## Background
We sell teaching and research equipment from a catalogue to universities and technical schools. Many of them want a four-wheel mobile robot chassis on which students can develop slow self-driving delivery vehicles, adding their own computers, sensors and loads. We expect to sell 200 a year.

## Goals
- Carry 150 kg at 5 km/h and climb a 10 degree ramp with it. An emergency stop must hold it there, yet leave the payload's computer powered.
- Get over a 50 mm step.
- When loaded, keep all wheels on paving that is 10 mm uneven, without jarring the cameras.
- Turn within a radius of 1.8 m, measured at its outermost point, without dragging its tyres over laboratory floors.
- Drive for three hours on a level floor. The battery is changed by hand, without tools.
- Obey a 2.4 GHz handset.

## Constraints
- Supply 24 V; no more than 1,200 W of rated motor power in total.
- Pass a door 800 mm wide. At most 1,150 mm long, 430 mm high and 80 kg without payload.
- Payloads fasten with the 16 mm wide nuts for 8 mm slots that schools already own, anywhere along at least 600 mm. They draw up to 10 A at 24 V.
- Protection to IP22, for halls, yards and light rain.
- Catalogue price below 9,000 euros.
- We are a sheet-metal and machine shop with one welder. Special tooling may cost 5,000 euros in all.

**Design reasoning**

## What a full load asks of the wheels
I size at the limits: 150 kg on an 80 kg chassis is 230 kg, or 564 N a wheel with the load centred. A 10 degree ramp pulls back with 2,256 N × sin 10° = 392 N. With 2% rolling drag that makes 437 N, or 33 N m at each of two driven wheels of 150 mm radius.

A 400 W servo motor gives 1.27 N m up to 3,000 rpm. Through 30:1 at 92% that is 35 N m and 5.65 km/h. A 25:1 reducer gives only 29 N m, and 40:1 only 4.2 km/h, so 30:1 it is. Two such motors drive and a third steers, which uses the 1,200 W exactly.

## Steering like a car
Skid steering needs no linkage, but turning on the spot drags the tyres sideways: 0.8 × 2,256 N × 0.27 m = 487 N m, or about 121 N m of wheel torque a side. It would also mark the floor. I steer the front wheels and drive each rear wheel by its own motor, which needs no differential.

The inner wheel turns 33 degrees and the outer about 22.4, within half a degree of true rolling. With a 540 mm wheelbase the bumper's corner sweeps about 1.6 m.

## The pack lies between the drives
A battery lying across, ahead of the motors, would need 170 mm where 150 mm is free. On edge it would fit, but take the place of contactor and fans. Lengthwise between the rear wheels it adds no length and slides out behind. That leaves 122 mm between its tunnel and each drive plate. A straight line of reducer, motor, brake and encoder would be about 230 mm long. Right-angle reducers take 100 mm and lay the motors beside the pack.

The reducers aren't asked to carry the robot's weight. Each rear wheel has its own 42CrMo4 shaft in two 6205 bearings with centres 25 mm apart, the outer one 41 mm from the tyre's middle. Standing, it carries 564 × 66/25 = 1.5 kN; a sideways skid adds 451 × 150/25 = 2.7 kN.

## Kingpins ahead of the axle
Pack, reducers and the room to lower these in make the body 450 mm wide, and straight side walls keep that width up to the front. With a kingpin beside the axle, the tyre would come within 5 mm of the front wall at about 10 degrees of lock. I set the kingpins 52 mm ahead, so the tyres swing into wells behind them.

The price is leverage. Steering at standstill drags each tyre sideways on that 52 mm: 0.8 × 564 N × 0.052 m = 23 N m a kingpin, or about 42 N m at the crank when straight and 47 at full lock. The servo gives 1.27 × 40 × 0.92 = 47 N m rated and 70 peak. A 50 mm step pushes one wheel back with 631 N on a 74.5 mm lever. That is 42 N m at the crank when straight, but about 69 at full inner lock. As that is nearly the whole peak, the controller must take steps with the wheels straight.

Knuckles and crank are milled C45. The stub axle is the slender piece: in a sideways skid its 16 mm seat carries 35 + 68 N m, which is 256 MPa, so it is quenched and tempered 42CrMo4.

## Springs in little height
A rocking front beam would keep the wheels down but pass every edge to the cameras. Each front wheel therefore has two parallel wishbones, 125 mm long, and a coil-over damper. Loaded, the arms hang 3 degrees below level, leaving 12 mm of travel up and 12.6 mm down. The tyre is 12 mm from its fender at level and about 6 mm when the bump rubber touches. The tower's rear plate has arms to the side walls, so the wheel load doesn't rest on the 1.5 mm floor alone.

## A body without dies
Moulded covers or pressed panels would spend the tooling money on one piece. At 200 a year I laser-cut and fold sheet steel: 1.5 mm for most of the frame, 1.2 mm for the shell, with 5 to 8 mm plate where wheels and bumpers pull. Straight folds and clinched nuts suit the shop, and one welder can join the frame in a jig. Hatches and bumpers are aluminium, to save mass.

Eight rim halves a robot, 1,600 a year, are spun on one mandrel. The other forming tool is a small die for the bumper rubber.

Two stock 30 × 30 mm aluminium profiles, 736 mm long, take the schools' nuts. Their middles stand 55 mm from the side walls' inner faces, so the load reaches the walls over a short lever.

## Power and stops
The bought pack is lithium iron phosphate, 24 V and 48 Ah, and weighs 10.4 kg. Its 64 round cells of 6 Ah, 32 mm thick and 70 mm long, lie two across, three high and eleven deep, with two places empty. That takes 142 × 99 × 363 mm of a case of 170 × 130 × 400 mm. A 30 Ah pack would save 3.5 kg, but the payload alone could empty it in three hours. The pack feeds two main fuses: 60 A through a contactor to the drives, and 30 A for charger, logic and the payload's 15 A outlet. Boards and servo drives lie flat on an aluminium tray, in 54 mm under the deck, which keeps the rails low.

Two stop buttons in series open the contactor, release the spring-applied brakes to close, and cut the drives' torque inputs. The outlet stays on. Two 2 N m brakes hold 2 × 2 × 30 = 120 N m; the ramp asks 59.

The receiver sits in a steel body, so a slot 66 mm long, about half a wavelength, lies beneath an acrylic strip in the deck.

All motors sit on the frame, so no cable crosses a moving joint. The steering's two cables pass the bulkhead in sealed glands.

## Building and opening it
Weld and coat the frame, then fit slides, fans, contactor and connector. Lower the rear drives in and push the axles in from outside. Dampers, wishbones and wheel ends follow, then steering, tray, wiring, pack and rear panel. Next come fenders, side covers and shell. The rails slide over their screw heads, which are tightened through holes in the profile. Hatches, bumpers and wheels finish the job.

In service, two latches free the battery door, one screw frees each hatch, and the rear panel unplugs.

## Check against the brief
**Met by calculation:** 5 km/h (5.65 at rated torque); holding on the ramp, on dry ground (120 N m against 59); turning radius (1.6 m); 24 V and 1,200 W; 721 mm wide (about 780 at full lock), 1,028 long, 384 high; 736 mm of slot; 15 A outlet, live after a stop; battery change by hand.

**Climbing the ramp: open.** It asks 33 of 35 N m, with 88 for short peaks. That thin margin rests on guessed drag and efficiency, which have to be measured. If they are worse, a 32:1 reducer gives 37 N m and 5.3 km/h.

**Mass:** not yet shown. My sum of the parts is 77.8 kg, which is also the specified mass. It leaves out wires, the boards' components and paint, so the first one must be weighed. These and all else added below must fit in the 2.2 kg left.

**Step: missed when taken squarely.** Both front wheels ask 1,261 N, and the rear tyres grip with about 900 N. The rear wheels would then need a grip coefficient of 1.12, and 95 N m each where the drives peak at 88. One wheel at a time is borderline: past about 25 mm the front springs run out of travel, one rear wheel goes light and the other must push almost alone. That is to be tested. The cure, driven front wheels, means new hubs and drives within the same 1,200 W, which leaves 200 W a wheel. Two more motors, reducers and servo drives as heavy as the rear ones, but without brakes, weigh 6.6 kg, so 4.4 kg must come off elsewhere, plus the weight of wires, paint and all else not yet summed, less what smaller motors save. Would the buyer accept a loose ramp?

**Uneven paving:** met when loaded, with 12 mm of travel up and 12.6 mm down. Empty, each front spring loses 368 N of its 480 N and lies almost at full droop, so a wheel lifts sooner.

**Tyre drag:** slight while rolling, to be tested; steering at standstill does drag the tyres, so the controller steers only while the robot rolls.

**Three hours: in doubt even with a new pack, as the driving current is an estimate.** At full draw the payload takes 10 A × 3 h = 30 Ah. Rolling against 45 N at 5 km/h takes 63 W, or about 5 A with losses and controls, which is another 15 Ah. The pack's 48 Ah last 3.2 hours, so once it has lost 6% of its capacity it falls short. The bay, which reducers and panel sockets hem in, has no room for eight more cells. It takes cells of more than 6 Ah or a larger bay, unless the buyer agrees to a change of pack within the three hours.

**To be tested:** the 150 kg on a loaded frame, three hours' driving at full payload draw, camera comfort, handset range and IP22. Also a hold on the wet ramp, nose down: if the rear tyres slip, the front wheels need brakes.

**Not costed:** price and tooling, which must be summed before release. Folded sheet, stock profile, one motor size and one rim mandrel serve them.

Other trade-offs: toe is set in half turns of 0.75 mm, about 0.55 degrees. The rear axle is unsprung, so only its tyres soften edges there. The steering has no brake. Braking down the ramp is missed when the pack is full or cold and refuses the energy, as nothing burns it off. Loaded and at 5 km/h that is (392 − 45) N × 1.39 m/s = 482 W, so the drives need a brake resistor of that size. Its switch, its wiring and a place that sheds the heat have to be worked out. The fans only stir the air, and heat leaves through the body. The bumpers suit creeping contact, not 5 km/h, at which 230 kg carry 222 J. The controller therefore keeps to 1 km/h, or 9 J, which the rubber has still to prove, unless an attendant holds down a sprung switch on the handset. To run alone, it needs safety sensors added by the school.

**Open points, not yet in the model that follows:**
- Release waits for the resistor, wet hold, weighing, ramp torque, pack capacity, costing and step answer.

design.py (build123d, millimetres) builds the pieces and their assembly, and ends with product, the parts list, where each made piece names the folder of its shop programs. Its other words: bodies: what moves as one, the first standing still; joins: how the copies of a body hold; joints: a tree, each at 0 in the pose drawn; stops: copies that meet at the end of a range; loops: pins that close a linkage; couples: gears, screws, belts and cables; rolls: how it runs on the floor; springs: their two ends; order: each copy with the way it comes from, and how far; show: about six seconds of the product at work; along: threaded on before the wire is fixed; bends: pressed aside as the other moves; carries: the load of its use; yearly: how many are made in a year; spec: the ratings, loads, sizes and flows of such a product; drives: what moves each axis; tools: tool points with their payload; harnesses: wires and cables with their ends, holds and runs, cut to length. Part 1 of 4:

FILE: design.py
"""Four-wheel mobile robot chassis: steered and sprung front wheels, two driven rear wheels, a steel body, a slide-out battery.

The front faces -y, the robot's left is +x, and the origin lies on the floor midway between the axles.
"""
from collections import defaultdict
from functools import cache
from math import cos, degrees, dist, radians, sin, tan

from build123d import *


# ---- Stock
SKIN, SHEET, FENDER_T, TRAY_T, HATCH_T, PANEL_T, BRACKET_T = 1.21, 1.52, 1.9, 2.28, 2.28, 2.66, 3.04
PLATE_5, PLATE_6, PLATE_8 = 4.76, 6.35, 7.94
BEND_R = 2
PITCH = {3: 0.5, 4: 0.7, 5: 0.8, 6: 1, 8: 1.25, 10: 1.5, 12: 1.75}
CLEAR = {3: 3.4, 4: 4.5, 5: 5.5, 6: 6.6, 8: 9}
CLINCH_HOLE = {3: 4.2, 4: 5.4, 5: 6.4, 6: 8.7}
LEAD_IN = 0.5

# ---- Axles and wheels
TRACK, WHEELBASE, TYRE_R = 605, 540, 150
WHEEL_X, AXLE_Y, AXLE_Z = TRACK / 2, WHEELBASE / 2, TYRE_R
CROWN_R, TYRE_WALL = 58, 9
GROOVES, GROOVE_W, GROOVE_DEPTH, CENTRE_GROOVE, GROOVE_SWEEP, TREAD_END = 20, 5.5, 4, 10, 15, 66
GROOVE_STARTS, GROOVE_HOOK, SHOULDER_LINE = (2, 15), 6, 71  # degrees: over the crown, round the axle, over the crown
RIM = [(25.1, 0), (45, 0), (47, 22), (56, 27), (57.5, 40), (66, 43)]  # radius, height of the face toward the tyre
RIM_T, WHEEL_PCD, WHEEL_PILOT = 1.9, 68, 50
VALVE_D, VALVE_HOLE, TUBE_WALL = 8, 10.2, 1  # bent Schrader valve TR87
VALVE_TURN, VALVE_Z, VALVE_R, VALVE_END = 22.5, 13, 36, 42  # through the wall of the rim's well, between two bolts

# ---- Frame
HALF_W, BELLY, DECK = 225, 84, 354
INNER_W, FLOOR, TOP = HALF_W - SHEET, BELLY + SHEET, DECK - SKIN
FRONT, BACK, NOSE_Y = -365, 453, -451
CHIN_Z, NOSE_Z, SLOPE, FLANGE = 217, 251, 20, 24
BROW_Z = TOP - (FRONT - NOSE_Y) * tan(radians(SLOPE))
BULKHEAD_Y = -92  # its front face
CHEEK_X, CHEEK_Y, CHEEK_Z = 222, -348, BELLY + 5  # the front wall's folded ends, set in 3 to clear the outer tyre; a relief parts them from the floor's bend
ARCH = [(CHEEK_Y, CHIN_Z), (CHEEK_Y, 228, 10), (-312, 238, 20), (-300, 276, 40), (-258, 310, 40), (-170, 310, 60), (BULKHEAD_Y - 3, 245, 60),
        (BULKHEAD_Y - 3, BELLY)]  # 5 clear of the tyre at full lock and full bump together
WELL = [(HALF_W, FRONT - 1), (CHEEK_X - 5, FRONT - 1), (CHEEK_X - 5, FRONT + 5), (206, CHEEK_Y, 8), (145, -215, 20), (145, BULKHEAD_Y - 5, 8), (HALF_W, BULKHEAD_Y - 5)]
COVER_Y, COVER_Z, COVER_L, COVER_H, COVER_T = 26, 163, 226, 156, 2.28
COVER_OPENING, COVER_POST, COVER_POST_D, COVER_GASKET_T = (186, 104), 4, 7.1, 3.5
COVER_SCREWS = [(s * 65, t * 65) for s in (1, -1) for t in (1, -1)]
FRONT_HOLE, FRONT_HOLE_D = (75, 126), 9
DRAIN, DRAIN_D = (110, 438), 6  # in the floor, for water that passes the door
MEMBER_W, MEMBER_H, MEMBER_YS = 36, 22, (-304, 385)
BRACKET_Y, BRACKET_X = 162, 158
GLANDS = {16: (-131, 312), 12: (-99, 312)}  # in the bulkhead, by thread
PHASE_CABLE, ENCODER_CABLE, SSI_CABLE = 9, 6.3, 5
LAMP_GROMMET_HOLE, LAMP_GROMMET = 16, (70, 299)  # the light's M8 plug passes through the fitted grommet

# ---- Shell, hatches and rails
WING_ROOT, WING_X, WING_FRONT, WING_BACK, WING_CORNER = 226, 321, -236, 429, 244
VISOR_L, VISOR_X = 66, 200
SHELL_SCREW_X, SHELL_SCREW_YS = 212, (-270, -135, 0, 135, 270)
STITCH_YS, STITCH_L = (-264, 37, 300), 24
RIB_YS, RIB_TAB, RIB_X, RIB_Z = (-243, 407), (45, 70), HALF_W + 0.4, 324
STAY_YS = (BULKHEAD_Y, BRACKET_Y + MEMBER_W / 2)  # ribs without a tab
BAND_Z, SKIRT_Z, FANG_Z = (286, 306), 270, 250
SKIRT = [(WING_FRONT, BAND_Z[1]), (-226, BAND_Z[1]), (-178, BAND_Z[0], 60), (-141, FANG_Z, 2), (-124, FANG_Z, 2), (-106, SKIRT_Z, 2),
         (112, SKIRT_Z, 2), (130, FANG_Z, 2), (147, FANG_Z, 2), (184, BAND_Z[0], 60), (235, BAND_Z[1], 60), (315, BAND_Z[1], 60),
         (364, BAND_Z[0], 60), (396, FANG_Z + 3, 2), (408, FANG_Z + 3, 2), (WING_BACK, SKIRT_Z + 4)]
LAMP_L, LAMP_H, LAMP_Z = 160, 8, 300  # the status light in each skirt
SLIT, SKIRT_WINDOW = [(-115, 285), (121, 285), (116, 290), (-110, 290)], (386, 399, 288, 306)
TRIM_T = 1
LONG_TRIM = [(-224, 307.5), (-224, 306), (-178, 287), (-127, 287), (-119, 294), (125, 294), (133, 287), (184, 287), (233, 306), (233, 307.5)]
SHORT_TRIM = [(317, 307.5), (317, 306), (364, 287), (384, 287), (384, 307.5)]
FENDER_AT, FENDER_TILT, FENDER_L, FENDER_TIP, FENDER_W = (-432, 296.5), 6.4, 198, 27, 91
FENDER_FLANGE, FENDER_SCREWS, FENDER_DROP = (14, 146), (34, 126), 12
HATCH_X, HATCH_RIM, HATCH_POST = 137, 15, 4
HATCH_Z = TOP + HATCH_POST
GASKET_T, GASKET_W = 4, 5  # very soft closed-cell foam, drawn free: post and tongue squeeze it by 30%
HATCHES = {"Front": (-323, -180, 32, 0), "Middle": (-177, 192, 0, 8), "Rear": (196, 340, 0, 0)}  # from, to, corner cut in front, behind
OPENINGS = {"Front": [(-268, -199)], "Middle": [(-162, BULKHEAD_Y), (BULKHEAD_Y + FLANGE + 2, 173)], "Rear": [(214, 321)]}
HATCH_SCREW = 9  # from the hatch's rear edge
TONGUE_W, TONGUE_HOOK, TONGUE_TIP, TONGUE_DIP = 210, 6, 13, 2.5
ANGLE_W, ANGLE_H, DECK_RIB_L, DECK_RIB_Y = 14, 9, 300, 187
HATCH_RIB_L, HATCH_RIBS = 200, [(116, 40, 90), (-116, 40, -90), (0, 158, 180)]  # under the middle hatch: x, y, turn
STRIP_W, STRIP_T = 24, 1.5
RAIL, RAIL_X, RAIL_FROM, RAIL_L = 30, 168, -320, 736
RAIL_SLOT, RAIL_LIP, RAIL_CHAMBER, RAIL_CORE, RAIL_WEB = 8.2, 2.2, 16.5, 12, 2  # 30 x 30 profile, B-type slot 8, for 16 wide hammer and slide-in nuts
RAIL_BORE, RAIL_CORNER, RAIL_CORNER_BORE = 6.8, 11.6, 3.5
RAIL_SCREW_YS, RAIL_KEY_HOLE = (MEMBER_YS[0], BULKHEAD_Y + 14, BRACKET_Y, MEMBER_YS[1]), 5.5  # the screws' heads lie in the bottom slot

# ---- Bumpers
BAR, BAR_WALL, BAR_L, BAR_Y, BAR_Z = 19.05, 3.175, 604, -467, 236
STRUT_X, FOOT_Z, FOOT_W, FOOT_H, FOOT_SCREW = 122, 132, 52, 42, 18.5
BACKER_SPAN, BACKER_W, BACKER_END = (-43.4, 86.6), 50, 20  # from the foot's screws; behind the wall
RUBBER_D, RUBBER_TIP = 32, 6.5
CORNER_L, CORNER_FOOT_X = 170, 180  # the rear bumper is parted for the battery door

# ---- Battery bay and rear panel
PACK_W, PACK_H, PACK_L, PACK_BACK = 170, 130, 400, 420
HANDLE_Z, HANDLE_H, HANDLE_SCREW, HANDLE_T, BREATHER_Z = 85, 26, 62, 2.5, 40
TUNNEL_X, TUNNEL_Z, TRAY_Z, TUNNEL_VENTS = 91.8, 154, 296, [(45, 168), (192, 315)]
SLIDE_W, SLIDE_T, SLIDE_X, GUIDE_Z, SLIDE_SPAN, SLIDE_SCREWS = 19.05, 6.35, 68, 272, (40, 450), (60, 220, 400)
TOP_SLIDE_T, TOP_SLIDE_SPAN, TOP_SLIDE_SCREWS = 5, (30, 360), (100, 180, 326)
RAMP_L, RAMP_TIP, SLIDE_SINK = 25, 0.6, 0.45
PACK_Z, PACK_FRONT = TUNNEL_Z + SLIDE_T, PACK_BACK - PACK_L
DOOR_PADS = [(s * 30, PACK_Z + z) for z in (HANDLE_Z, PACK_H - HANDLE_Z) for s in (1, -1)]  # two meet the handle, whichever way up the pack is
DOCK_Y, DOCK_X, DOCK_Z, DOCK_SCREW = PACK_FRONT - SHEET, 188, PACK_Z + PACK_H / 2, 58
DOCK_STUDS, DOCK_PINS, DOCK_PIN_D = (-36, 0, 36), (-22, 0, 22), 6  # minus, plus, minus: a pack put in upside down keeps its polarity
SADDLE_X, DRIVE_PLATE_W, DRIVE_PLATE_TOP = 122, 112, 205
SADDLE_Y = AXLE_Y + DRIVE_PLATE_W / 2
WINDOW_X, WINDOW_Z = 100, (93, 326)
PANEL_X, PANEL_Z, PANEL_Y = 118, (86, 351), BACK + PANEL_T
PANEL_SCREWS = [(s * 109, z) for s in (1, -1) for z in (102, 205, 335)] + [(0, 335)]
DOOR_X, DOOR_Z, DOOR_GAP, DOOR_OPEN = 92.7, (153, 295), 0.8, 125
HINGE_X, HINGE_L, HINGE_LEAF, HINGE_T, HINGE_R, HINGE_SCREW = 70, 36, 20, 4, 5, (12, 12)
HINGE_Y, HINGE_Z = PANEL_Y + HINGE_R, DOOR_Z[0] - DOOR_GAP / 2
LATCH_X, LATCH_Z, LATCH_OPEN, LATCH_SCREWS = 64, 272, 60, [(11, -34), (-11, -34), (0, -73)]
PANEL = {"Key switch": (72, 113, 22), "Voltmeter": (-72, 113, 22), "Outlet": (24, 110, 22), "Charge socket": (-24, 110, 22),
         "Release button": (38, 138, 16), "Buzzer": (0, 138, 16), "Serial socket": (-38, 138, 16)}  # x, z, hole
REAR_STOP, DEVICE_DEPTH = (-170, 300), 28

# ---- Motors and reducers
MOTOR_SQ, MOTOR_L, MOTOR_PILOT, MOTOR_PCD, MOTOR_SHAFT, MOTOR_FLANGE = 60, 92, 50, 70, 14, 7  # 60 mm servo flange
BRAKE_L, ENCODER_L, CAP_D = 36, 24, 56
PHASES_AT, BRAKE_AT = -60, -MOTOR_L - 22  # where the leads leave, from the flange
GEAR_SQ, GEAR_PILOT, GEAR_PCD = 62, 40, 52
ANGLE_AT, ANGLE_NECK, INLINE_L = 69, 60, 78
COLLAR_D, COLLAR_SEAT, COLLAR_SCREW, COLLAR_ACCESS = 40, 6, (11.5, 11), 9.5
DRIVE_RATIO, STEER_RATIO, MOTOR_NM, MOTOR_RPM, GEAR_EFFICIENCY = 30, 40, 1.27, 3200, 0.92  # rated torque up to 3000 rpm; 3200 gives 6 km/h
OVERLOAD = {"Drive": 2.5, "Steering": 1.5}  # the servo drives' current limits, over the rated 20 A

# ---- Wheel ends, along the axle from the tyre's middle plane, outward positive
HUB_FACE, HUB_FLANGE_D, HUB_FLANGE_T, HUB_END, SHAFT_END = -RIM_T, 82, 12, 4, -3
HUB_BACK, RIM_HEAD_HOLE = HUB_FACE - HUB_FLANGE_T, 9.5
CAP_GROOVE_D, CAP_GROOVE = 43, (-2, 0)
WALL_AT = HALF_W - WHEEL_X
HOUSING_PCD, HOUSING_FLANGE_T, WALL_HOLE = 86, 10, 66
REAR_BEARINGS, REAR_CIRCLIP, REAR_SEAL = (-73.5, -48.5), -33.5, -28.5
HOUSING_OUT = [(39.98, WALL_AT - 5, WALL_AT), (101, WALL_AT, WALL_AT + HOUSING_FLANGE_T), (68, WALL_AT + HOUSING_FLANGE_T, -21)]  # diameter, from, to
HOUSING_IN = [(32, WALL_AT - 5, -74.5), (45, -74.5, REAR_BEARINGS[0]), (52.01, REAR_BEARINGS[0], -21)]  # H7 seat: the 6205 outer rings slide in, between shoulder and circlip
REAR_SHAFT = [(17.98, -122, -84), (25.01, -84, -58.5), (31, -58.5, REAR_BEARINGS[1]), (25.01, REAR_BEARINGS[1], REAR_CIRCLIP - 0.5),
              (21.98, REAR_CIRCLIP - 0.5, SHAFT_END - 0.5)]  # k6 seats for 6205 bearings
REAR_HUB_OUT = [(32, REAR_CIRCLIP, -30), (35, -30, -19), (46, -19, HUB_BACK), (HUB_FLANGE_D, HUB_BACK, HUB_FACE), (WHEEL_PILOT, HUB_FACE, HUB_END)]
REAR_HUB_IN = [(22, REAR_CIRCLIP, SHAFT_END), (41.98, SHAFT_END, HUB_END)]
GEAR_KEY, HUB_KEY, CRANK_KEY = (6, 6, 25, -104, 5.5), (6, 6, 25, -18.5, 7.5), (5, 5, 16, 26, 4)  # DIN 6885: width, height, length, middle, seat's height over the axis
HUB_KEYWAY, CRANK_KEYWAY = 13.8, 9.3
FRONT_BEARINGS, FRONT_SEAL = (-47, -15), -56
FRONT_HUB_OUT = [(57, -56.5, HUB_BACK), (HUB_FLANGE_D, HUB_BACK, HUB_FACE), (WHEEL_PILOT, HUB_FACE, HUB_END)]
FRONT_HUB_IN = [(47, -56.5, -49), (41.98, -49, -35), (36, -35, FRONT_BEARINGS[1]), (41.98, FRONT_BEARINGS[1], HUB_END)]  # N7 seats for 6004 bearings
SPACER_D, SPACER_BORE, SPACER_L = 25, 20.5, FRONT_BEARINGS[1] - FRONT_BEARINGS[0] - 12
STUB_AXLE = [(12, -100, -81), (15.98, -81, -62.5), (30, -62.5, -48.5), (26, -48.5, FRONT_BEARINGS[0]), (19.99, FRONT_BEARINGS[0], SHAFT_END - 0.5)]  # g6 seat
END_TAP, END_DRILL, END_WASHER_D, END_WASHER_T = 17, 23, 26, 7

# ---- Front suspension and steering
KING_X, KING_LEAD = 228, 52  # the kingpin leads the axle, so that the tyre clears the wide front wall
KING_Y = -AXLE_Y - KING_LEAD
PIVOT_X, ARM_L, ARM_ZS = 75, 125, (120, 200)
BUMP, DROOP, BUMP_STOP = 2.5, 8.8, 3  # degrees of the wishbones, which hang 3 below level under the rated payload; the rubber's thickness
PIN_D, SLEEVE_D, SLEEVE_BORE, LONG_SLEEVE, SHORT_SLEEVE, END_PLAY = 10, 19, 12, 44, 20, 0.24
BUSH_WALL, TOWER_PIN = 1, 55
BOSS_D, BOSS_L, BOSS_PROUD = 20, 16.5, 1
TOWER_GAP, FORK_GAP = LONG_SLEEVE + 2 * BUSH_WALL + END_PLAY, SHORT_SLEEVE + 2 * BUSH_WALL + END_PLAY
BOSS_SEAT = TOWER_PIN - TOWER_GAP - PLATE_5
TOWER_TOP, WEB_X = TOP - MEMBER_H, 48
TOWER_HEAD_X, TOWER_STEP_X, TOWER_ARM_ZS = 131, RAIL_X - 10, (314, 344)  # the rear plate's arms step down under the rails' nuts
DAMPER_TOP, DAMPER_FOOT, EYE_W, SEAT = (115, 315), (165, 218), 20, 19
DAMPER_L = dist(DAMPER_TOP, DAMPER_FOOT)
DAMPER_SPACER, DAMPER_SPACER_D = round((TOWER_GAP - EYE_W) / 2 - 0.3, 1), 15
LUG_GAP = EYE_W + 0.4
UPRIGHT_X, UPRIGHT_Y, UPRIGHT_Z, UPRIGHT_LUG = (-39, -16), 24.2, (109, 211), 185
KNUCKLE_H, KNUCKLE_GAP, KNUCKLE_R, KNUCKLE_IN, KING_D, KING_BORE = 35.8, 38, 12, -7, 12, 14
STEER_ARM, STEER_ARM_T = (-12, 78), 14
STEER_Y, CRANK_PIN, CRANK_Z, CRANK_T = -160, (18, -70), 109, 16
CLAMP_Y, CLAMP_X, CLAMP_SLIT = 15, 12, 2
BALL_Z, ROD_END_L, ROD_ENGAGED, ROD_AF = 134, 48, 16, 15.875
INNER_LOCK = 33
BRIDGE_X, BRIDGE_FOOT, BRIDGE_Y, BRIDGE_Z, BRIDGE_STUDS = 58, 90, (-33, 58), 143, [(s * 78, y) for s in (1, -1) for y in (-24, 46)]

# ---- Electrics
TRAY_X, TRAY_Y, TRAY_TOP = 155, (-30, 360), TRAY_Z + TRAY_T
TRAY_SCREWS = [(140, DOCK_Y - 12), (-62, DOCK_Y - 12), (108, SADDLE_Y + 15), (-108, SADDLE_Y + 15)]
DRIVES = [(115, 262, 0), (-115, 262, 0), (-115, 40, 180)]  # left, right, steering: x, y, turn
DRIVE_W, DRIVE_L, DRIVE_H, DRIVE_SCREW, DRIVE_SOCKET = 72, 104, 32, (30, 58), (16, 14)
BOARD_T, STANDOFF_L = 1.6, 8
BOARD_Z = TRAY_Z + STANDOFF_L
POWER_BOARD, POWER_AT = (150, 100), (40, 32)
POWER_HOLES = [(s * 70, t * 45) for s in (1, -1) for t in (1, -1)] + [(-26, -45), (8, 30)]
POWER_SOCKETS = {"J1": (-50, -27), "J2": (-5, -34), "J3": (47, 35), "J4": (-22, 35), "J5": (-50, 35), "J6": (47, -34.5), "J7": (24, -36.5), "J8": (67, 26)}
CONTROL_BOARD, CONTROL_AT = (130, 100), (0, 266)
CONTROL_HOLES = [(s * 60, t * 45) for s in (1, 0, -1) for t in (1, -1)]
CONTROL_SOCKETS = {"J1": (29.5, -42), "J2": (40, 43), "J3": (-28, 43), "J4": (13, 43), "J5": (-47, 43), "J6": (57, -25), "J7": (-57, -23), "J8": (57, 2), "J9": (-57, 2),
                   "J10": (47, -42), "J11": (-44, -42), "J12": (-22, -42), "J13": (14, -42)}
RECEIVER_AT, RECEIVER_L, AERIAL_SLOT = (72, MEMBER_YS[1], TOP - SHEET), 46, (66, 132, -8, 8)  # a half-wave slot under the plastic deck strip; one aerial lies across it
FUSE_AT, CONTACTOR_AT, FUSE_FEET, CONTACTOR_FEET = (-80, -48), (-128, -37), 52, 36
SHELF_Z, SHELF_L = 258, 120
FUSE_H, FUSE_STUDS = 22, [(-30, 0), (0, 0), (30, 0)]  # 60 A, in, 30 A
CONTACTOR_D, CONTACTOR_H, CONTACTOR_STUDS = 54, 58, [(0, -14), (0, 14)]
FAN_X, FAN, FAN_T, FAN_PITCH = 148, 60, 15, 50
TIE_H = 5


# ======== Linkage geometry ========
def turn(v, angle):
    c, s = cos(radians(angle)), sin(radians(angle))
    return v[0] * c - v[1] * s, v[0] * s + v[1] * c


def plus(a, b):
    return tuple(p + q for p, q in zip(a, b))


def root(f, lo, hi):
    for _ in range(50):
        mid = (lo + hi) / 2
        lo, hi = (mid, hi) if f(mid) * f(lo) > 0 else (lo, mid)
    return round(lo, 2)


def rod_span(crank, knuckle):
    """From the crank's left pin to the left steering arm."""
    return dist(plus((0, STEER_Y), turn(CRANK_PIN, crank)), plus((KING_X, KING_Y), turn(STEER_ARM, knuckle)))


def damper_span(lift):
    pivot = (PIVOT_X, ARM_ZS[1])
    return dist(DAMPER_TOP, plus(pivot, turn((DAMPER_FOOT[0] - pivot[0], DAMPER_FOOT[1] - pivot[1]), lift)))


ROD_SPAN = rod_span(0, 0)
ROD_L = round(ROD_SPAN - 2 * (ROD_END_L - ROD_ENGAGED))
CRANK_LOCK = root(lambda a: rod_span(-a, INNER_LOCK) - ROD_SPAN, 0, 50)
STROKE_IN, STROKE_OUT = DAMPER_L - damper_span(BUMP), damper_span(-DROOP) - DAMPER_L


# ======== Sketch helpers ========
def side(x):
    return Plane.YZ.offset(x)


def across(y):
    """Sketched in x and z; its normal points to the front."""
    return Plane.XZ.offset(-y)


def level(z):
    return Plane.XY.offset(z)


def outline(points, plane=Plane.XY):
    """A closed outline; a third number rounds that corner."""
    if sum(a[0] * b[1] - b[0] * a[1] for a, b in zip(points, [*points[1:], points[0]])) < 0:
        points = points[::-1]
    corners = []
    for before, here, after in zip([points[-1], *points], points, [*points[1:], points[0]]):
        p = Vector(*here[:2])
        if len(here) < 3 or not here[2]:
            corners.append([p])
            continue
        a, b = (Vector(*before[:2]) - p).normalized(), (Vector(*after[:2]) - p).normalized()
        half = radians(a.get_angle(b)) / 2
        corners.append([p + a * (here[2] / tan(half)), p + (a + b).normalized() * (here[2] / sin(half) - here[2]), p + b * (here[2] / tan(half))])
    edges = []
    for corner, following in zip(corners, [*corners[1:], corners[0]]):
        if len(corner) == 3:
            edges.append(Edge.make_three_point_arc(*corner))
        if (following[0] - corner[-1]).length > 1e-6:
            edges.append(Edge.make_line(corner[-1], following[0]))
    return plane * Face(Wire(edges))


def rect(x0, x1, y0, y1, r=0):
    return [(x0, y0, r), (x1, y0, r), (x1, y1, r), (x0, y1, r)]


def centred(w, h, r=0, centre=(0, 0)):
    return rect(centre[0] - w / 2, centre[0] + w / 2, centre[1] - h / 2, centre[1] + h / 2, r)


def both_sides(half):
    return [*half, *[(-p[0], *p[1:]) for p in half[::-1]]]


def folded(path, t, plane=Plane.XY, r=BEND_R):
    """The section of a bent sheet that lies to the left of path."""
    ways = [(Vector(*b) - Vector(*a)).normalized() for a, b in zip(path, path[1:])]
    near, far = [], []
    for p, a, b in zip(path, [ways[0], *ways], [*ways, ways[-1]]):
        bend = a.cross(b).Z
        q = Vector(*p) + Vector(-a.Y - b.Y, a.X + b.X) * (t / (1 + a.dot(b)))
        radii = (0, 0) if abs(bend) < 1e-9 else (r + t, r) if bend > 0 else (r, r + t)
        near.append((*p, radii[0]))
        far.append((q.X, q.Y, radii[1]))
    return outline(near + far[::-1], plane)


def ring(pcd, start=45, centre=(0, 0)):
    return [plus(centre, turn((pcd / 2, 0), start + 90 * k)) for k in range(4)]


def hexagon(af):
    return [turn((af / 2 / cos(radians(30)), 0), 60 * k) for k in range(6)]


def holes(plane, points, d, depth):
    """Round holes in the part being built, to depth on both sides of the plane."""
    with Locations(*[plane.location * Pos(*p) for p in points]):
        Cylinder(d / 2, 2 * depth, mode=Mode.SUBTRACT)


def cut(face, depth):
    extrude(face, depth, both=True, mode=Mode.SUBTRACT)


def rod(d, z0, z1, plane=Plane.XY, at=(0, 0), mode=Mode.ADD):
    with Locations(plane.location * Pos(*at, (z0 + z1) / 2)):
        Cylinder(d / 2, abs(z1 - z0), mode=mode)


def block(x, y, z, r=0, mode=Mode.ADD):
    extrude(outline(rect(*x, *y, r), level(z[0])), z[1] - z[0], mode=mode)


def countersinks(plane, points, m):
    """For ISO 10642 heads; the plane's normal points out of the metal."""
    with Locations(*[plane.location * Pos(*p) for p in points]):
        Cone(0, 1.12 * m, 1.12 * m, align=(Align.CENTER, Align.CENTER, Align.MAX), mode=Mode.SUBTRACT)


def stepped(steps, way=1):
    """Radius and height along a stepped shaft (way 1) or bore (way -1), with a lead-in on each sharp corner."""
    points = []
    for k, (d, z0, z1) in enumerate(steps):
        rises = [way * (d - steps[j][0]) / 2 if 0 <= j < len(steps) else 9 for j in (k - 1, k + 1)]
        r = d / 2
        points += [(r - way * LEAD_IN, z0), (r, z0 + LEAD_IN)] if rises[0] > LEAD_IN else [(r, z0)]
        points += [(r, z1 - LEAD_IN), (r - way * LEAD_IN, z1)] if rises[1] > LEAD_IN else [(r, z1)]
    return points


def turned(outside, inside=()):
    bore = stepped(inside, -1) if inside else [(0, outside[0][1]), (0, outside[-1][2])]
    return outline(stepped(outside) + bore[::-1], Plane.XZ)


# ======== Frame ========
FOOT_SCREWS = [(s * STRUT_X + t * FOOT_SCREW, FOOT_Z) for s in (1, -1) for t in (1, -1)]
CORNER_SCREWS = [(s * CORNER_FOOT_X, BAR_Z + t * FOOT_SCREW) for s in (1, -1) for t in (1, -1)]
FLOOR_STUDS = [plus(CONTACTOR_AT, (s * CONTACTOR_FEET, 0)) for s in (1, -1)]
SHELF_STUDS = [plus(FUSE_AT, (s * FUSE_FEET, 0)) for s in (1, -1)]
STEER_STUDS = [plus(p, (0, STEER_Y)) for p in BRIDGE_STUDS]
FENDER_HOLES = [plus(FENDER_AT, turn((y, -FENDER_DROP), FENDER_TILT)) for y in FENDER_SCREWS]
COVER_POSTS = [plus((COVER_Y, COVER_Z), q) for q in COVER_SCREWS]
FAN_SCREWS = [(s * FAN_X + t * FAN_PITCH / 2, AXLE_Z + t * FAN_PITCH / 2) for s in (1, -1) for t in (1, -1)]
TOWER_HOLES = [(s * x, z) for s in (1, -1) for x, z in ((PIVOT_X, ARM_ZS[0]), (PIVOT_X, ARM_ZS[1]), DAMPER_TOP)]


def make_floor_pan():
    """Front wall, floor and rear wall in one sheet."""
    with BuildPart() as p:
        extrude(folded([(FRONT, CHEEK_Z), (FRONT, BELLY), (BACK, BELLY), (BACK, TOP)], SHEET, side(0)), INNER_W, both=True)
        for s in (1, -1):
            cut(outline([(s * q[0], *q[1:]) for q in WELL], level(BELLY)), 10)
        extrude(folded(both_sides([(-CHEEK_X, CHEEK_Y), (-CHEEK_X, FRONT)]), SHEET, level(CHEEK_Z)), CHIN_Z - CHEEK_Z)
        cut(outline(rect(-WINDOW_X, WINDOW_X, *WINDOW_Z, 4), across(BACK)), 3)
        holes(across(FRONT), both_sides([FRONT_HOLE]), FRONT_HOLE_D, 3)
        holes(level(BELLY), both_sides([DRAIN]), DRAIN_D, 3)
        holes(across(FRONT), FOOT_SCREWS, CLEAR[5], 3)
        holes(across(BACK), CORNER_SCREWS, CLEAR[5], 3)
        holes(across(BACK), PANEL_SCREWS, CLINCH_HOLE[4], 3)
        holes(across(BACK), [REAR_STOP], 16.2, 3)
        holes(level(BELLY), STEER_STUDS, 6, 3)
        holes(level(BELLY), FLOOR_STUDS, 4, 3)
    return p.part


@cache
def make_left_wall():
    with BuildPart() as p:
        extrude(folded([(HALF_W, BELLY), (HALF_W, TOP), (HALF_W - FLANGE, TOP)], SHEET, across(BACK)), BACK - NOSE_Y)
        relief_z = TOP - 5
        shape = [*ARCH, (BACK, BELLY), (BACK, relief_z), (BACK - 3, relief_z), (BACK - 3, DECK), (FRONT + 4, DECK), (FRONT + 4, relief_z),
                 (FRONT - 5 / tan(radians(SLOPE)), relief_z), (NOSE_Y, BROW_Z, BEND_R + SHEET), (NOSE_Y, NOSE_Z, BEND_R + SHEET), (FRONT, CHIN_Z)]
        extrude(outline(shape, side(HALF_W)), 2 * FLANGE, both=True, mode=Mode.INTERSECT)
        holes(level(TOP), [(SHELL_SCREW_X, y) for y in SHELL_SCREW_YS], CLINCH_HOLE[4], 3)
        holes(side(HALF_W), [(AXLE_Y, AXLE_Z)], WALL_HOLE, 3)
        holes(side(HALF_W), ring(HOUSING_PCD, centre=(AXLE_Y, AXLE_Z)), CLEAR[8], 3)
        holes(side(HALF_W), FENDER_HOLES, CLINCH_HOLE[4], 3)
        holes(side(HALF_W), [LAMP_GROMMET], LAMP_GROMMET_HOLE, 3)
        cut(outline(centred(*COVER_OPENING, 20, (COVER_Y, COVER_Z)), side(HALF_W)), 3)
        holes(side(HALF_W), COVER_POSTS, COVER_POST_D, 3)
    return p.part


def make_right_wall():
    return mirror(make_left_wall(), Plane.YZ)


def make_side_cover():
    """Opens the way to the contactor, the fans and the motors' leads."""
    with BuildPart() as p:
        extrude(outline(centred(COVER_L, COVER_H, 2)), COVER_T)
        holes(level(0), COVER_SCREWS, CLEAR[4], 3)
    return p.part


def make_side_gasket():
    """Drawn free: the cover, down on its posts, squeezes it by 29%."""
    with BuildPart() as p:
        extrude(outline(centred(COVER_L - 1, COVER_H - 1, 2)), COVER_GASKET_T)
        cut(outline(centred(COVER_L - 1 - 2 * GASKET_W, COVER_H - 1 - 2 * GASKET_W, 2)), COVER_GASKET_T)
    return p.part


def make_nose():
    with BuildPart() as p:
        extrude(folded([plus((FRONT, TOP), turn((-2, 0), SLOPE)), (NOSE_Y, BROW_Z), (NOSE_Y, NOSE_Z), (FRONT, CHIN_Z)], SHEET, side(0)), INNER_W, both=True)
    return p.part


def make_bulkhead():
    """Shuts the electrics off from the wheel wells, and carries the rails."""
    with BuildPart() as p:
        extrude(folded([(BULKHEAD_Y + FLANGE + 2, TOP), (BULKHEAD_Y, TOP), (BULKHEAD_Y, FLOOR)], SHEET, side(0)), INNER_W, both=True)
        for s in (1, -1):
            cut(outline(rect(s * (HALF_W - FLANGE - 0.5), s * HALF_W, TOP - 5, DECK), across(BULKHEAD_Y)), 2 * FLANGE)
        holes(level(TOP), [(s * RAIL_X, RAIL_SCREW_YS[1]) for s in (1, -1)], CLINCH_HOLE[6], 3)
        for thread, centre in GLANDS.items():
            holes(across(BULKHEAD_Y), [centre], thread + 0.2, 3)
    return p.part


def make_fuse_shelf():
    """Holds the main fuses within a finger's reach of the middle hatch."""
    with BuildPart() as p:
        wall = BULKHEAD_Y + SHEET
        extrude(folded([(FUSE_AT[1] + 14, SHELF_Z), (wall, SHELF_Z), (wall, SHELF_Z - FLANGE)], SHEET, side(FUSE_AT[0])), SHELF_L / 2, both=True)
        holes(level(SHELF_Z), SHELF_STUDS, 4, 3)
    return p.part


def channel(depth, plane):
    return folded([(MEMBER_W / 2, -depth), (MEMBER_W / 2, 0), (-MEMBER_W / 2, 0), (-MEMBER_W / 2, -depth)], SHEET, plane)


def make_cross_member():
    with BuildPart() as p:
        extrude(channel(MEMBER_H, side(0)), INNER_W, both=True)
        for s in (1, -1):
            cut(outline(rect(s * (HALF_W - FLANGE - 0.5), s * HALF_W, -5, 1), across(0)), MEMBER_W)
        holes(level(0), [(RAIL_X, 0), (-RAIL_X, 0)], CLINCH_HOLE[6], 3)
        holes(level(0), [(0, 0)], 16.2, 3)
        cut(outline(rect(*AERIAL_SLOT, 6)), 3)
    return p.part


def make_rail_bracket():
    with BuildPart() as p:
        extrude(channel(MEMBER_H + 4, side(BRACKET_X)), INNER_W - BRACKET_X)
        cut(outline(rect(HALF_W - FLANGE - 0.5, HALF_W, -5, 1), across(0)), MEMBER_W)
        holes(level(0), [(RAIL_X, 0)], CLINCH_HOLE[6], 3)
    return p.part


def tower_plate(hole, head):
    with BuildPart() as p:
        extrude(outline(both_sides([(62, FLOOR), (92, 106, 10), (92, 215, 20), (66, 250, 20), (TOWER_HEAD_X, 300, 10), *head]), across(0)), PLATE_5)
        cut(outline(rect(-38, 38, 138, 184, 10), across(0)), 10)
        cut(outline(both_sides([(38, 218, 10), (38, 302, 10)]), across(0)), 10)
        cut(outline(rect(-38, 38, FLOOR - 10, 102, 8), across(0)), 10)
        holes(across(0), TOWER_HOLES, hole, 10)
    return p.part


def make_front_tower_plate():
    return tower_plate(BOSS_D + 0.2, [(TOWER_HEAD_X, TOWER_TOP, 10)])


def make_rear_tower_plate():
    """Its two arms carry the front wheels' load to the side walls."""
    low, high = TOWER_ARM_ZS
    return tower_plate(PIN_D, [(INNER_W, low), (INNER_W, high), (TOWER_STEP_X, high, 4), (TOWER_STEP_X, TOP - SHEET)])


def make_tower_web():
    with BuildPart() as p:
        h, neck = TOWER_GAP / 2, MEMBER_YS[0] - MEMBER_W / 2 + SHEET - KING_Y  # its head fills the cross member
        front = -h - BOSS_PROUD
        extrude(outline([(front, FLOOR), (h, FLOOR), (h, TOP - SHEET), (neck, TOP - SHEET, 3), (neck, TOWER_TOP), (front, TOWER_TOP)], side(0)), BRACKET_T / 2, both=True)
        holes(side(0), [(-BOSS_PROUD / 2, z) for z in (160, 240, 290)], 20, 5)
    return p.part


def make_drive_plate():
    """Its bore centres both reducer and bearing housing; z = 0 lies on the side wall."""
    with BuildPart() as p:
        half, top = DRIVE_PLATE_W / 2, DRIVE_PLATE_TOP - AXLE_Z
        extrude(outline([(FLOOR - AXLE_Z, -half), (top, -half, 20), (top, half, 20), (FLOOR - AXLE_Z, half)]), -PLATE_8)
        holes(level(0), [(0, 0)], GEAR_PILOT, 10)
        holes(level(0), ring(HOUSING_PCD), 8, 10)
        holes(level(0), ring(GEAR_PCD, 0), CLEAR[5], 10)
        holes(level(0), ring(GEAR_PCD, 0), 9, 4)
    return p.part


def make_tunnel():
    with BuildPart() as p:
        x, z = TUNNEL_X + SHEET, TUNNEL_Z - SHEET
        extrude(folded([(-x, TRAY_Z), (-x, z), (x, z), (x, TRAY_Z)], SHEET, across(BACK)), BACK - PACK_FRONT)
        for s in (1, -1):
            holes(level(z), [(s * SLIDE_X, y) for y in SLIDE_SCREWS], CLINCH_HOLE[4], 3)
            holes(side(s * x), [(y, GUIDE_Z) for y in SLIDE_SCREWS], CLINCH_HOLE[4], 3)
        for span in TUNNEL_VENTS:
            cut(outline(rect(*span, TUNNEL_Z + 20, GUIDE_Z - 18, 12), side(0)), 2 * x)
            cut(outline(rect(20 - SLIDE_X, SLIDE_X - 20, *span, 12), level(z)), 3)
    return p.part


def make_dock_plate():
    with BuildPart() as p:
        extrude(folded([(PACK_FRONT, FLOOR), (PACK_FRONT, TRAY_Z), (PACK_FRONT - FLANGE, TRAY_Z)], SHEET, side(0)), DOCK_X, both=True)
        for s in (1, -1):
            cut(outline([(s * TRAY_X, DECK), (s * TRAY_X, 220, 5), (s * (DOCK_X + 1), 190), (s * (DOCK_X + 1), DECK)], across(DOCK_Y)), 2 * FLANGE)
        cut(outline(rect(-80, 80, 100, 142, 12), across(DOCK_Y)), 3)
        cut(outline(rect(-36, 36, DOCK_Z - 13, DOCK_Z + 13, 3), across(DOCK_Y)), 3)
        holes(across(DOCK_Y), [(s * DOCK_SCREW, DOCK_Z) for s in (1, -1)], 4, 3)
        holes(across(DOCK_Y), [(s * FAN_X, AXLE_Z) for s in (1, -1)], FAN - 4, 3)
        holes(across(DOCK_Y), FAN_SCREWS, CLINCH_HOLE[4], 3)
        holes(level(TRAY_Z), TRAY_SCREWS[:2], CLINCH_HOLE[5], 3)
    return p.part


def make_saddle():
    """Carries the tunnel, and braces the two drive plates against the wheels' leverage."""
    with BuildPart() as p:
        extrude(folded([(SADDLE_Y + FLANGE + 1, TRAY_Z), (SADDLE_Y, TRAY_Z), (SADDLE_Y, FLOOR)], SHEET, side(0)), INNER_W, both=True)
        for s in (1, -1):
            cut(outline(rect(s * SADDLE_X, s * 2 * HALF_W, DRIVE_PLATE_TOP, DECK, 15), across(SADDLE_Y)), 2 * FLANGE)
        cut(outline(rect(-TUNNEL_X - SHEET, TUNNEL_X + SHEET, TUNNEL_Z - SHEET, DECK, 2), across(SADDLE_Y)), 2 * FLANGE)
        cut(outline(rect(-80, 80, 98, 140, 12), across(SADDLE_Y)), 3)
        holes(level(TRAY_Z), TRAY_SCREWS[2:], CLINCH_HOLE[5], 3)
    return p.part


def slide(span, t, screws):
    """Its rear end is a ramp that leads the pack in."""
    with BuildPart() as p:
        extrude(outline([(span[0], 0), (span[1], 0), (span[1], RAMP_TIP), (span[1] - RAMP_L, t), (span[0], t)], side(0)), SLIDE_W / 2, both=True)
        holes(level(0), [(0, y) for y in screws], CLEAR[4], 10)
        countersinks(level(t), [(0, y) for y in screws], 4.4)  # the heads lie under the sliding face
    return p.part


def make_slide():
    return slide(SLIDE_SPAN, SLIDE_T, SLIDE_SCREWS)


def make_top_slide():
    """Holds the pack down with 0.65 of play, a third of what its plug has in the dock."""
    return slide(TOP_SLIDE_SPAN, TOP_SLIDE_T, TOP_SLIDE_SCREWS)


# ======== Shell ========
def wing_plane(s):
    """On the wing's upper face: x runs from the root, outward on the left and inward on the right."""
    return Plane((s * WING_ROOT, 0, DECK), x_dir=(cos(radians(SLOPE)), 0, -s * sin(radians(SLOPE))), z_dir=(s * sin(radians(SLOPE)), 0, cos(radians(SLOPE))))


def make_shell():
    with BuildPart() as p:
        edge_z = DECK - (WING_X - WING_ROOT) * tan(radians(SLOPE))
        run = (WING_X - WING_ROOT) / cos(radians(SLOPE))
        start = FRONT + 2
        extrude(folded(both_sides([(WING_X, FANG_Z - 1), (WING_X, edge_z), (WING_ROOT, DECK)]), SKIN, across(BACK)), BACK - start)
        crease = (FRONT - SKIN * tan(radians(SLOPE / 2)), DECK)
        extrude(folded([(start, DECK), crease, plus(crease, turn((-VISOR_L, 0), SLOPE))], SKIN, side(0)), HALF_W - 1, both=True)
        visor = Plane((0, *crease), x_dir=(1, 0, 0), z_dir=(0, -sin(radians(SLOPE)), cos(radians(SLOPE))))
        for s in (1, -1):
            cut(outline([(s * (HALF_W - 1), -2), (s * VISOR_X, -VISOR_L), (s * VISOR_X, -VISOR_L - 1), (s * HALF_W, -VISOR_L - 1), (s * HALF_W, -2)], visor), 3)
            for root_u, end_y, tip_y in ((WING_CORNER - WING_ROOT, start, WING_FRONT), (2, BACK, WING_BACK)):
                cut(outline([(s * root_u, end_y), (s * (run - 4), tip_y), (s * 2 * run, tip_y), (s * 2 * run, end_y)], wing_plane(s)), 90)
            cut(outline([*SKIRT, (WING_BACK, FANG_Z - 5), (WING_FRONT, FANG_Z - 5)], side(s * WING_X)), 3)
            cut(outline(rect(-LAMP_L / 2, LAMP_L / 2, LAMP_Z - LAMP_H / 2, LAMP_Z + LAMP_H / 2, 3), side(s * WING_X)), 3)
            cut(outline([(*q, 0.5) for q in SLIT], side(s * WING_X)), 3)
            cut(outline(rect(*SKIRT_WINDOW, 1), side(s * WING_X)), 3)
            for y in RIB_YS:
                cut(outline(rect(s * (RIB_TAB[0] - 0.1), s * (RIB_TAB[1] + 0.1), y - 0.85, y + 0.85), wing_plane(s)), 3)
            for y in STITCH_YS:
                cut(outline(rect(s * (WING_ROOT - 4), s * (WING_ROOT - 2.4), y - STITCH_L / 2, y + STITCH_L / 2), level(DECK)), 3)  # bend reliefs
            holes(level(DECK), [(s * SHELL_SCREW_X, y) for y in SHELL_SCREW_YS], CLEAR[4], 3)
            holes(level(DECK), [(s * RAIL_X, y) for y in RAIL_SCREW_YS], CLEAR[6], 3)
        for name, spans in OPENINGS.items():
            for span in spans:
                cut(outline(rect(HATCH_RIM - HATCH_X, HATCH_X - HATCH_RIM, *span, 8), level(DECK)), 3)
            holes(level(DECK), [(0, HATCHES[name][1] - HATCH_SCREW)], CLINCH_HOLE[3], 3)
        cut(outline(rect(-HATCH_X, HATCH_X, MEMBER_YS[1] - STRIP_W / 2, MEMBER_YS[1] + STRIP_W / 2, 2), level(DECK)), 3)
    return p.part


def wing_rib(tabbed):
    """Bears on the side wall when the wing is leant on."""
    with BuildPart() as p:
        on_wing = lambda u, down: plus((WING_ROOT, DECK), turn((u, -down), -SLOPE))
        tip = on_wing(RIB_TAB[1] + 6, SKIN)
        tab = [on_wing(RIB_TAB[1], SKIN), on_wing(RIB_TAB[1], 0.3), on_wing(RIB_TAB[0], 0.3), on_wing(RIB_TAB[0], SKIN)] if tabbed else []
        extrude(outline([(RIB_X, RIB_Z), (tip[0], RIB_Z), tip, *tab, on_wing(4, SKIN), (RIB_X, TOP - 5)], across(0)), SHEET / 2, both=True)
    return p.part


def make_wing_rib():
    return wing_rib(True)


def make_wing_stay():
    return wing_rib(False)


def stiffener(length):
    """An angle under a flat sheet, which lies on z = 0."""
    with BuildPart() as p:
        extrude(folded([(ANGLE_W, 0), (0, 0), (0, -ANGLE_H)], SHEET, side(0)), length / 2, both=True)
    return p.part


def make_deck_rib():
    return stiffener(DECK_RIB_L)


def make_hatch_rib():
    return stiffener(HATCH_RIB_L)


@cache
def make_left_fender():
    with BuildPart() as p:
        extrude(folded([(FENDER_W, 0), (0, 0), (0, -FENDER_DROP - 7)], FENDER_T, across(FENDER_L)), FENDER_L)
        cut(outline([(FENDER_TIP, 0), (FENDER_W, FENDER_L - 2), (FENDER_W + 1, FENDER_L - 2), (FENDER_W + 1, 0)]), 3)
        cut(outline([(0, -5), (FENDER_FLANGE[0], -FENDER_DROP - 7), (0, -FENDER_DROP - 7)], side(0)), 3)
        cut(outline([(FENDER_FLANGE[1], -FENDER_DROP - 7), (FENDER_FLANGE[1] + 20, -8), (FENDER_L, -8), (FENDER_L, -FENDER_DROP - 7)], side(0)), 3)
        holes(side(0), [(y, -FENDER_DROP) for y in FENDER_SCREWS], CLEAR[4], 3)
    return p.part


def make_right_fender():
    return mirror(make_left_fender(), Plane.YZ)


def make_long_trim():
    with BuildPart() as p:
        extrude(outline(LONG_TRIM, side(0)), TRIM_T / 2, both=True)
        cut(outline(rect(-LAMP_L / 2, LAMP_L / 2, LAMP_Z - LAMP_H / 2, LAMP_Z + LAMP_H / 2, 3), side(0)), 3)
    return p.part


def make_short_trim():
    with BuildPart() as p:
        extrude(outline(SHORT_TRIM, side(0)), TRIM_T / 2, both=True)
    return p.part


def hatch_outline(name, inset=0):
    y0, y1, front, back = HATCHES[name]
    x, y0, y1 = HATCH_X - inset, y0 + inset, y1 - inset
    return both_sides(([(x - front, y0, 2), (x, y0 + front, 2)] if front else [(x, y0, 2)]) + ([(x, y1 - back, 2), (x - back, y1, 2)] if back else [(x, y1, 2)]))


def hatch(name):
    with BuildPart() as p:
        extrude(outline(hatch_outline(name)), HATCH_T)
        holes(level(0), [(0, HATCHES[name][1] - HATCH_SCREW)], CLEAR[3], 3)
    return p.part


def gasket(name):
    with BuildPart() as p:
        extrude(outline(hatch_outline(name, 0.5)), GASKET_T)
        cut(outline(hatch_outline(name, 0.5 + GASKET_W)), GASKET_T)
        for _, y in OPENINGS[name][:-1]:  # a bar over the bulkhead
            block((1 - HATCH_X, HATCH_X - 1), (y + 2, y + 2 + GASKET_W), (0, GASKET_T))
        post = (0, HATCHES[name][1] - HATCH_SCREW)
        block((-7, 7), (post[1] - 7, post[1] + 8), (0, GASKET_T), 4)
        holes(level(0), [post], 4.5, GASKET_T)
    return p.part


def make_front_hatch():
    return hatch("Front")


def make_middle_hatch():
    return hatch("Middle")


def make_rear_hatch():
    return hatch("Rear")


def make_front_gasket():
    return gasket("Front")


def make_middle_gasket():
    return gasket("Middle")


def make_rear_gasket():
    return gasket("Rear")


def make_hatch_tongue():
    """Hooks under the front edge of the hatch's opening, and its dipped tip draws the hatch down; z = 0 lies on the hatch."""
    with BuildPart() as p:
        path = [(26, 0), (1 + HATCH_POST / tan(radians(25)), 0), (1, -HATCH_POST), (-TONGUE_HOOK, -HATCH_POST), (-TONGUE_TIP, -HATCH_POST - TONGUE_DIP)]
        extrude(folded(path, SHEET, side(0)), TONGUE_W / 2, both=True)
    return p.part


def make_deck_strip():
    with BuildPart() as p:
        block((0.3 - HATCH_X, HATCH_X - 0.3), (0.3 - STRIP_W / 2, STRIP_W / 2 - 0.3), (0, STRIP_T), 2)
        holes(level(0), [(0, 0)], 16.2, 3)
    return p.part


def rail_section():
    h, mouth, core, wide, web = RAIL / 2, RAIL_SLOT / 2, RAIL_CORE / 2, RAIL_CHAMBER / 2, RAIL_WEB * sin(radians(45))
    face = [(h, h, 2), *both_sides([(mouth, h), (mouth, h - RAIL_LIP), (wide, h - RAIL_LIP), (wide, wide + web), (core - web, core)])]
    return [(*turn(q, 90 * k), *q[2:]) for k in range(4) for q in face]


RAIL_BORES = [((0, 0), RAIL_BORE), *[((s * RAIL_CORNER, t * RAIL_CORNER), RAIL_CORNER_BORE) for s in (1, -1) for t in (1, -1)]]


def make_rail():
    with BuildPart() as p:
        extrude(outline(rail_section(), across(RAIL_FROM + RAIL_L)), RAIL_L)
        for centre, d in RAIL_BORES:
            holes(across(0), [centre], d, RAIL_L)
        holes(level(0), [(0, y) for y in RAIL_SCREW_YS], RAIL_KEY_HOLE, RAIL)
    return p.part


# ======== Bumpers: y = 0 is the bar's back, and the rubber points to -y ========
def bumper_bar(length):
    with BuildPart() as p:
        extrude(outline(rect(-BAR, 0, -BAR / 2, BAR / 2), side(0)), length / 2, both=True)
        cut(outline(centred(BAR - 2 * BAR_WALL, BAR - 2 * BAR_WALL, centre=(-BAR / 2, 0)), side(0)), length)
    return p.part


def rubber_section():
    base = BAR / 2 - 0.5
    tip = [(-RUBBER_D, t * (RUBBER_TIP - 0.5), RUBBER_TIP) for t in (1, -1)]
    return [(0, -base), (0, base), *tip], [(-3, -5.5), (-3, 5.5), (-11, 5), (-11, -5)]


def bumper_rubber(length):
    with BuildPart() as p:
        skin, hollow = rubber_section()
        extrude(outline(skin, side(0)), length / 2, both=True)
        cut(outline(hollow, side(0)), length)
    return p.part


def make_bumper_bar():
    return bumper_bar(BAR_L)


def make_corner_bar():
    return bumper_bar(CORNER_L)


def make_bumper_rubber():
    return bumper_rubber(BAR_L)


def make_corner_rubber():
    return bumper_rubber(CORNER_L)


def make_bumper_strut():
    with BuildPart() as p:
        wall, seat = FRONT - PLATE_6, BAR_Z - BAR / 2
        extrude(outline([(wall, FOOT_Z - 18), (wall, FOOT_Z + 18), (BAR_Y + 4, BAR_Z + 3), (BAR_Y, BAR_Z + 3),
                         (BAR_Y, seat), (BAR_Y - 13, seat), (BAR_Y - 13, seat - 3)], side(0)), BAR / 2, both=True)
    return p.part


def make_bumper_foot():
    with BuildPart() as p:
        block((-FOOT_W / 2, FOOT_W / 2), (-FOOT_H / 2, FOOT_H / 2), (0, PLATE_6), 6)
        holes(level(0), [(FOOT_SCREW, 0), (-FOOT_SCREW, 0)], CLEAR[5], 10)
    return p.part


def make_bumper_backer():
    """Takes a foot's screws, and leads a knock on to the folds of the frame."""
    with BuildPart() as p:
        extrude(outline(both_sides([(BACKER_END / 2, BACKER_SPAN[0]), (BACKER_W / 2, -12, 10), (BACKER_W / 2, FOOT_H / 2, 10), (BACKER_END / 2, BACKER_SPAN[1])])), PLATE_6)
        holes(level(0), both_sides([(FOOT_SCREW, 0)]), 5, 10)
    return p.part


# ======== Rear panel, door and battery ========
def hinge_screws(way):
    return [(s * HINGE_X + t * HINGE_SCREW[0], HINGE_Z + way * HINGE_SCREW[1]) for s in (1, -1) for t in (1, -1)]

def make_rear_panel():
    with BuildPart() as p:
        extrude(outline(rect(-PANEL_X, PANEL_X, *PANEL_Z, 3), across(PANEL_Y)), PANEL_T)
        cut(outline(rect(-DOOR_X - DOOR_GAP, DOOR_X + DOOR_GAP, DOOR_Z[0] - DOOR_GAP, DOOR_Z[1] + DOOR_GAP, 1), across(BACK)), 3)
        holes(across(BACK), PANEL_SCREWS, CLEAR[4], 3)
        holes(across(BACK), hinge_screws(-1), CLEAR[4], 3)
        for x, z, d in PANEL.values():
            holes(across(BACK), [(x, z)], d + 0.2, 3)
    return p.part


def make_door():
    with BuildPart() as p:
        extrude(outline(rect(-DOOR_X, DOOR_X, *DOOR_Z, 1), across(PANEL_Y)), PANEL_T)
        holes(across(BACK), hinge_screws(1), CLEAR[4], 3)
        for x in (LATCH_X, -LATCH_X):
            cut(outline(rect(x - 9, x + 9, LATCH_Z - 26, LATCH_Z + 8, 1), across(BACK)), 3)
            holes(across(BACK), [plus((x, LATCH_Z), q) for q in LATCH_SCREWS], CLEAR[3], 3)
    return p.part


def make_hinge_frame_leaf():
    with BuildPart() as p:
        block((-HINGE_L / 2, HINGE_L / 2), (-HINGE_R, HINGE_T - HINGE_R), (-HINGE_LEAF, 0))
        rod(2 * HINGE_R - 0.2, -HINGE_L / 2, HINGE_L / 2, side(0))
        rod(2 * HINGE_R + 0.6, -8, 8, side(0), mode=Mode.SUBTRACT)
        rod(5, -8, 8, side(0))
        holes(across(0), [(t * HINGE_SCREW[0], -HINGE_SCREW[1]) for t in (1, -1)], CLEAR[4], 6)
    return p.part


def make_hinge_door_leaf():
    with BuildPart() as p:
        block((-HINGE_L / 2, HINGE_L / 2), (-HINGE_R, HINGE_T - HINGE_R), (HINGE_R + 0.3, HINGE_LEAF))
        block((-7.9, 7.9), (-HINGE_R, HINGE_T - HINGE_R), (0, HINGE_LEAF))
        rod(2 * HINGE_R - 0.2, -7.9, 7.9, side(0))
        heel = [turn(q[:2], DOOR_OPEN) for q in rect(HINGE_T - HINGE_R, 3, -10, 0)]  # lies on the other leaf when the door is open
        extrude(outline(heel, side(0)), 7, both=True)
        holes(side(0), [(0, 0)], 5.1, 10)
        holes(across(0), [(t * HINGE_SCREW[0], HINGE_SCREW[1]) for t in (1, -1)], CLEAR[4], 6)
    return p.part


def make_latch_housing():
    """y = 0 lies on the door; the lever's pin is 4 above it."""
    with BuildPart() as p:
        extrude(outline(rect(-14, 14, -80, 20, 8), across(8)), 8)
        chamfer(p.faces().sort_by(Axis.Y)[-1].edges(), 2)
        block((-8.1, 8.1), (3, 9), (-66, 8), mode=Mode.SUBTRACT)
        block((-8.1, 8.1), (-1, 9), (-22, 8), mode=Mode.SUBTRACT)
        rod(3, -9, 9, side(0), (4, 0))
        stop = plus((4, 0), turn((-9.5, -3.5), LATCH_OPEN))
        rod(3, -9, 9, side(0), stop)
        holes(across(0), LATCH_SCREWS, 3, 6.2)
    return p.part


def make_latch_lever():
    with BuildPart() as p:
        grip = -PANEL_T  # the pawl bears on the back of the panel
        extrude(outline([(7.5, 3, 2), (7.5, -60, 1), (3, -60), (3, -14), (5, -12), (5, -4), (2, -2), (-10, -2, 2), (-10, 30, 2), (grip, 30), (grip, 25), (-6, 23), (-6, 3)], side(0)), 8, both=True)
        holes(side(0), [(4, 0)], 3.1, 10)
    return p.part


def make_battery():
    with BuildPart() as p:
        extrude(outline(rect(-PACK_W / 2, PACK_W / 2, 0, PACK_H, 2), across(0)), PACK_L)
        extrude(outline(rect(-33, 33, PACK_H / 2 - 10, PACK_H / 2 + 10, 3), across(-PACK_L)), 14)  # the plug of the drawer connector
        holes(across(-PACK_L - 14), [(x, PACK_H / 2) for x in DOCK_PINS], DOCK_PIN_D, 12)
        for s in (1, -1):
            holes(side(s * PACK_W / 2), [(-20 - 90 * k, PACK_H - 9) for k in range(5)], 6, 0.8)  # the lid's screws
        holes(across(0), [(x, PACK_H - 9) for x in (-60, 0, 60)], 6, 0.8)
        holes(across(0), both_sides([(HANDLE_SCREW, HANDLE_Z)]), 4, 8)
        holes(across(0), [(0, BREATHER_Z)], 16, 12)
    return p.part


def make_battery_handle():
    with BuildPart() as p:
        extrude(folded(both_sides([(HANDLE_SCREW + 8, HANDLE_T), (50, HANDLE_T), (50, HANDLE_H)]), HANDLE_T, level(0), 4), 9, both=True)
        holes(across(0), both_sides([(HANDLE_SCREW, 0)]), CLEAR[4], 5)
    return p.part


def make_door_pad():
    """Drawn free: the shut door squeezes it 1 mm against the handle, which keeps the pack in its dock."""
    with BuildPart() as p:
        revolve(outline([(0, 0), (8, 0), (6.2, -8, 2.4), (0, -8)], Plane.XZ))
    return p.part


def make_breather_plug():
    with BuildPart() as p:
        revolve(turned([(16, -10, 0), (24, 0, 3), (17, 3, 5)]))
    return p.part


def make_dock():
    """z points to the front, from the dock plate."""
    with BuildPart() as p:
        block((-67, 67), (-18, 18), (0, 4), 4)
        block((-49, 49), (-18, 18), (0, 18), 3)
        block((-35, 35), (-12, 12), (-1, 13), 3, Mode.SUBTRACT)
        holes(level(0), [(DOCK_SCREW, 0), (-DOCK_SCREW, 0)], CLEAR[4], 5)
        for x in DOCK_STUDS:
            rod(14, 18, 20, at=(x, 0))
            rod(6, 20, 32, at=(x, 0))
        for x in DOCK_PINS:  # they float, and stand 10 deep in the pack's sprung sockets
            rod(DOCK_PIN_D, 2.5, 13, at=(x, 0))
    return p.part
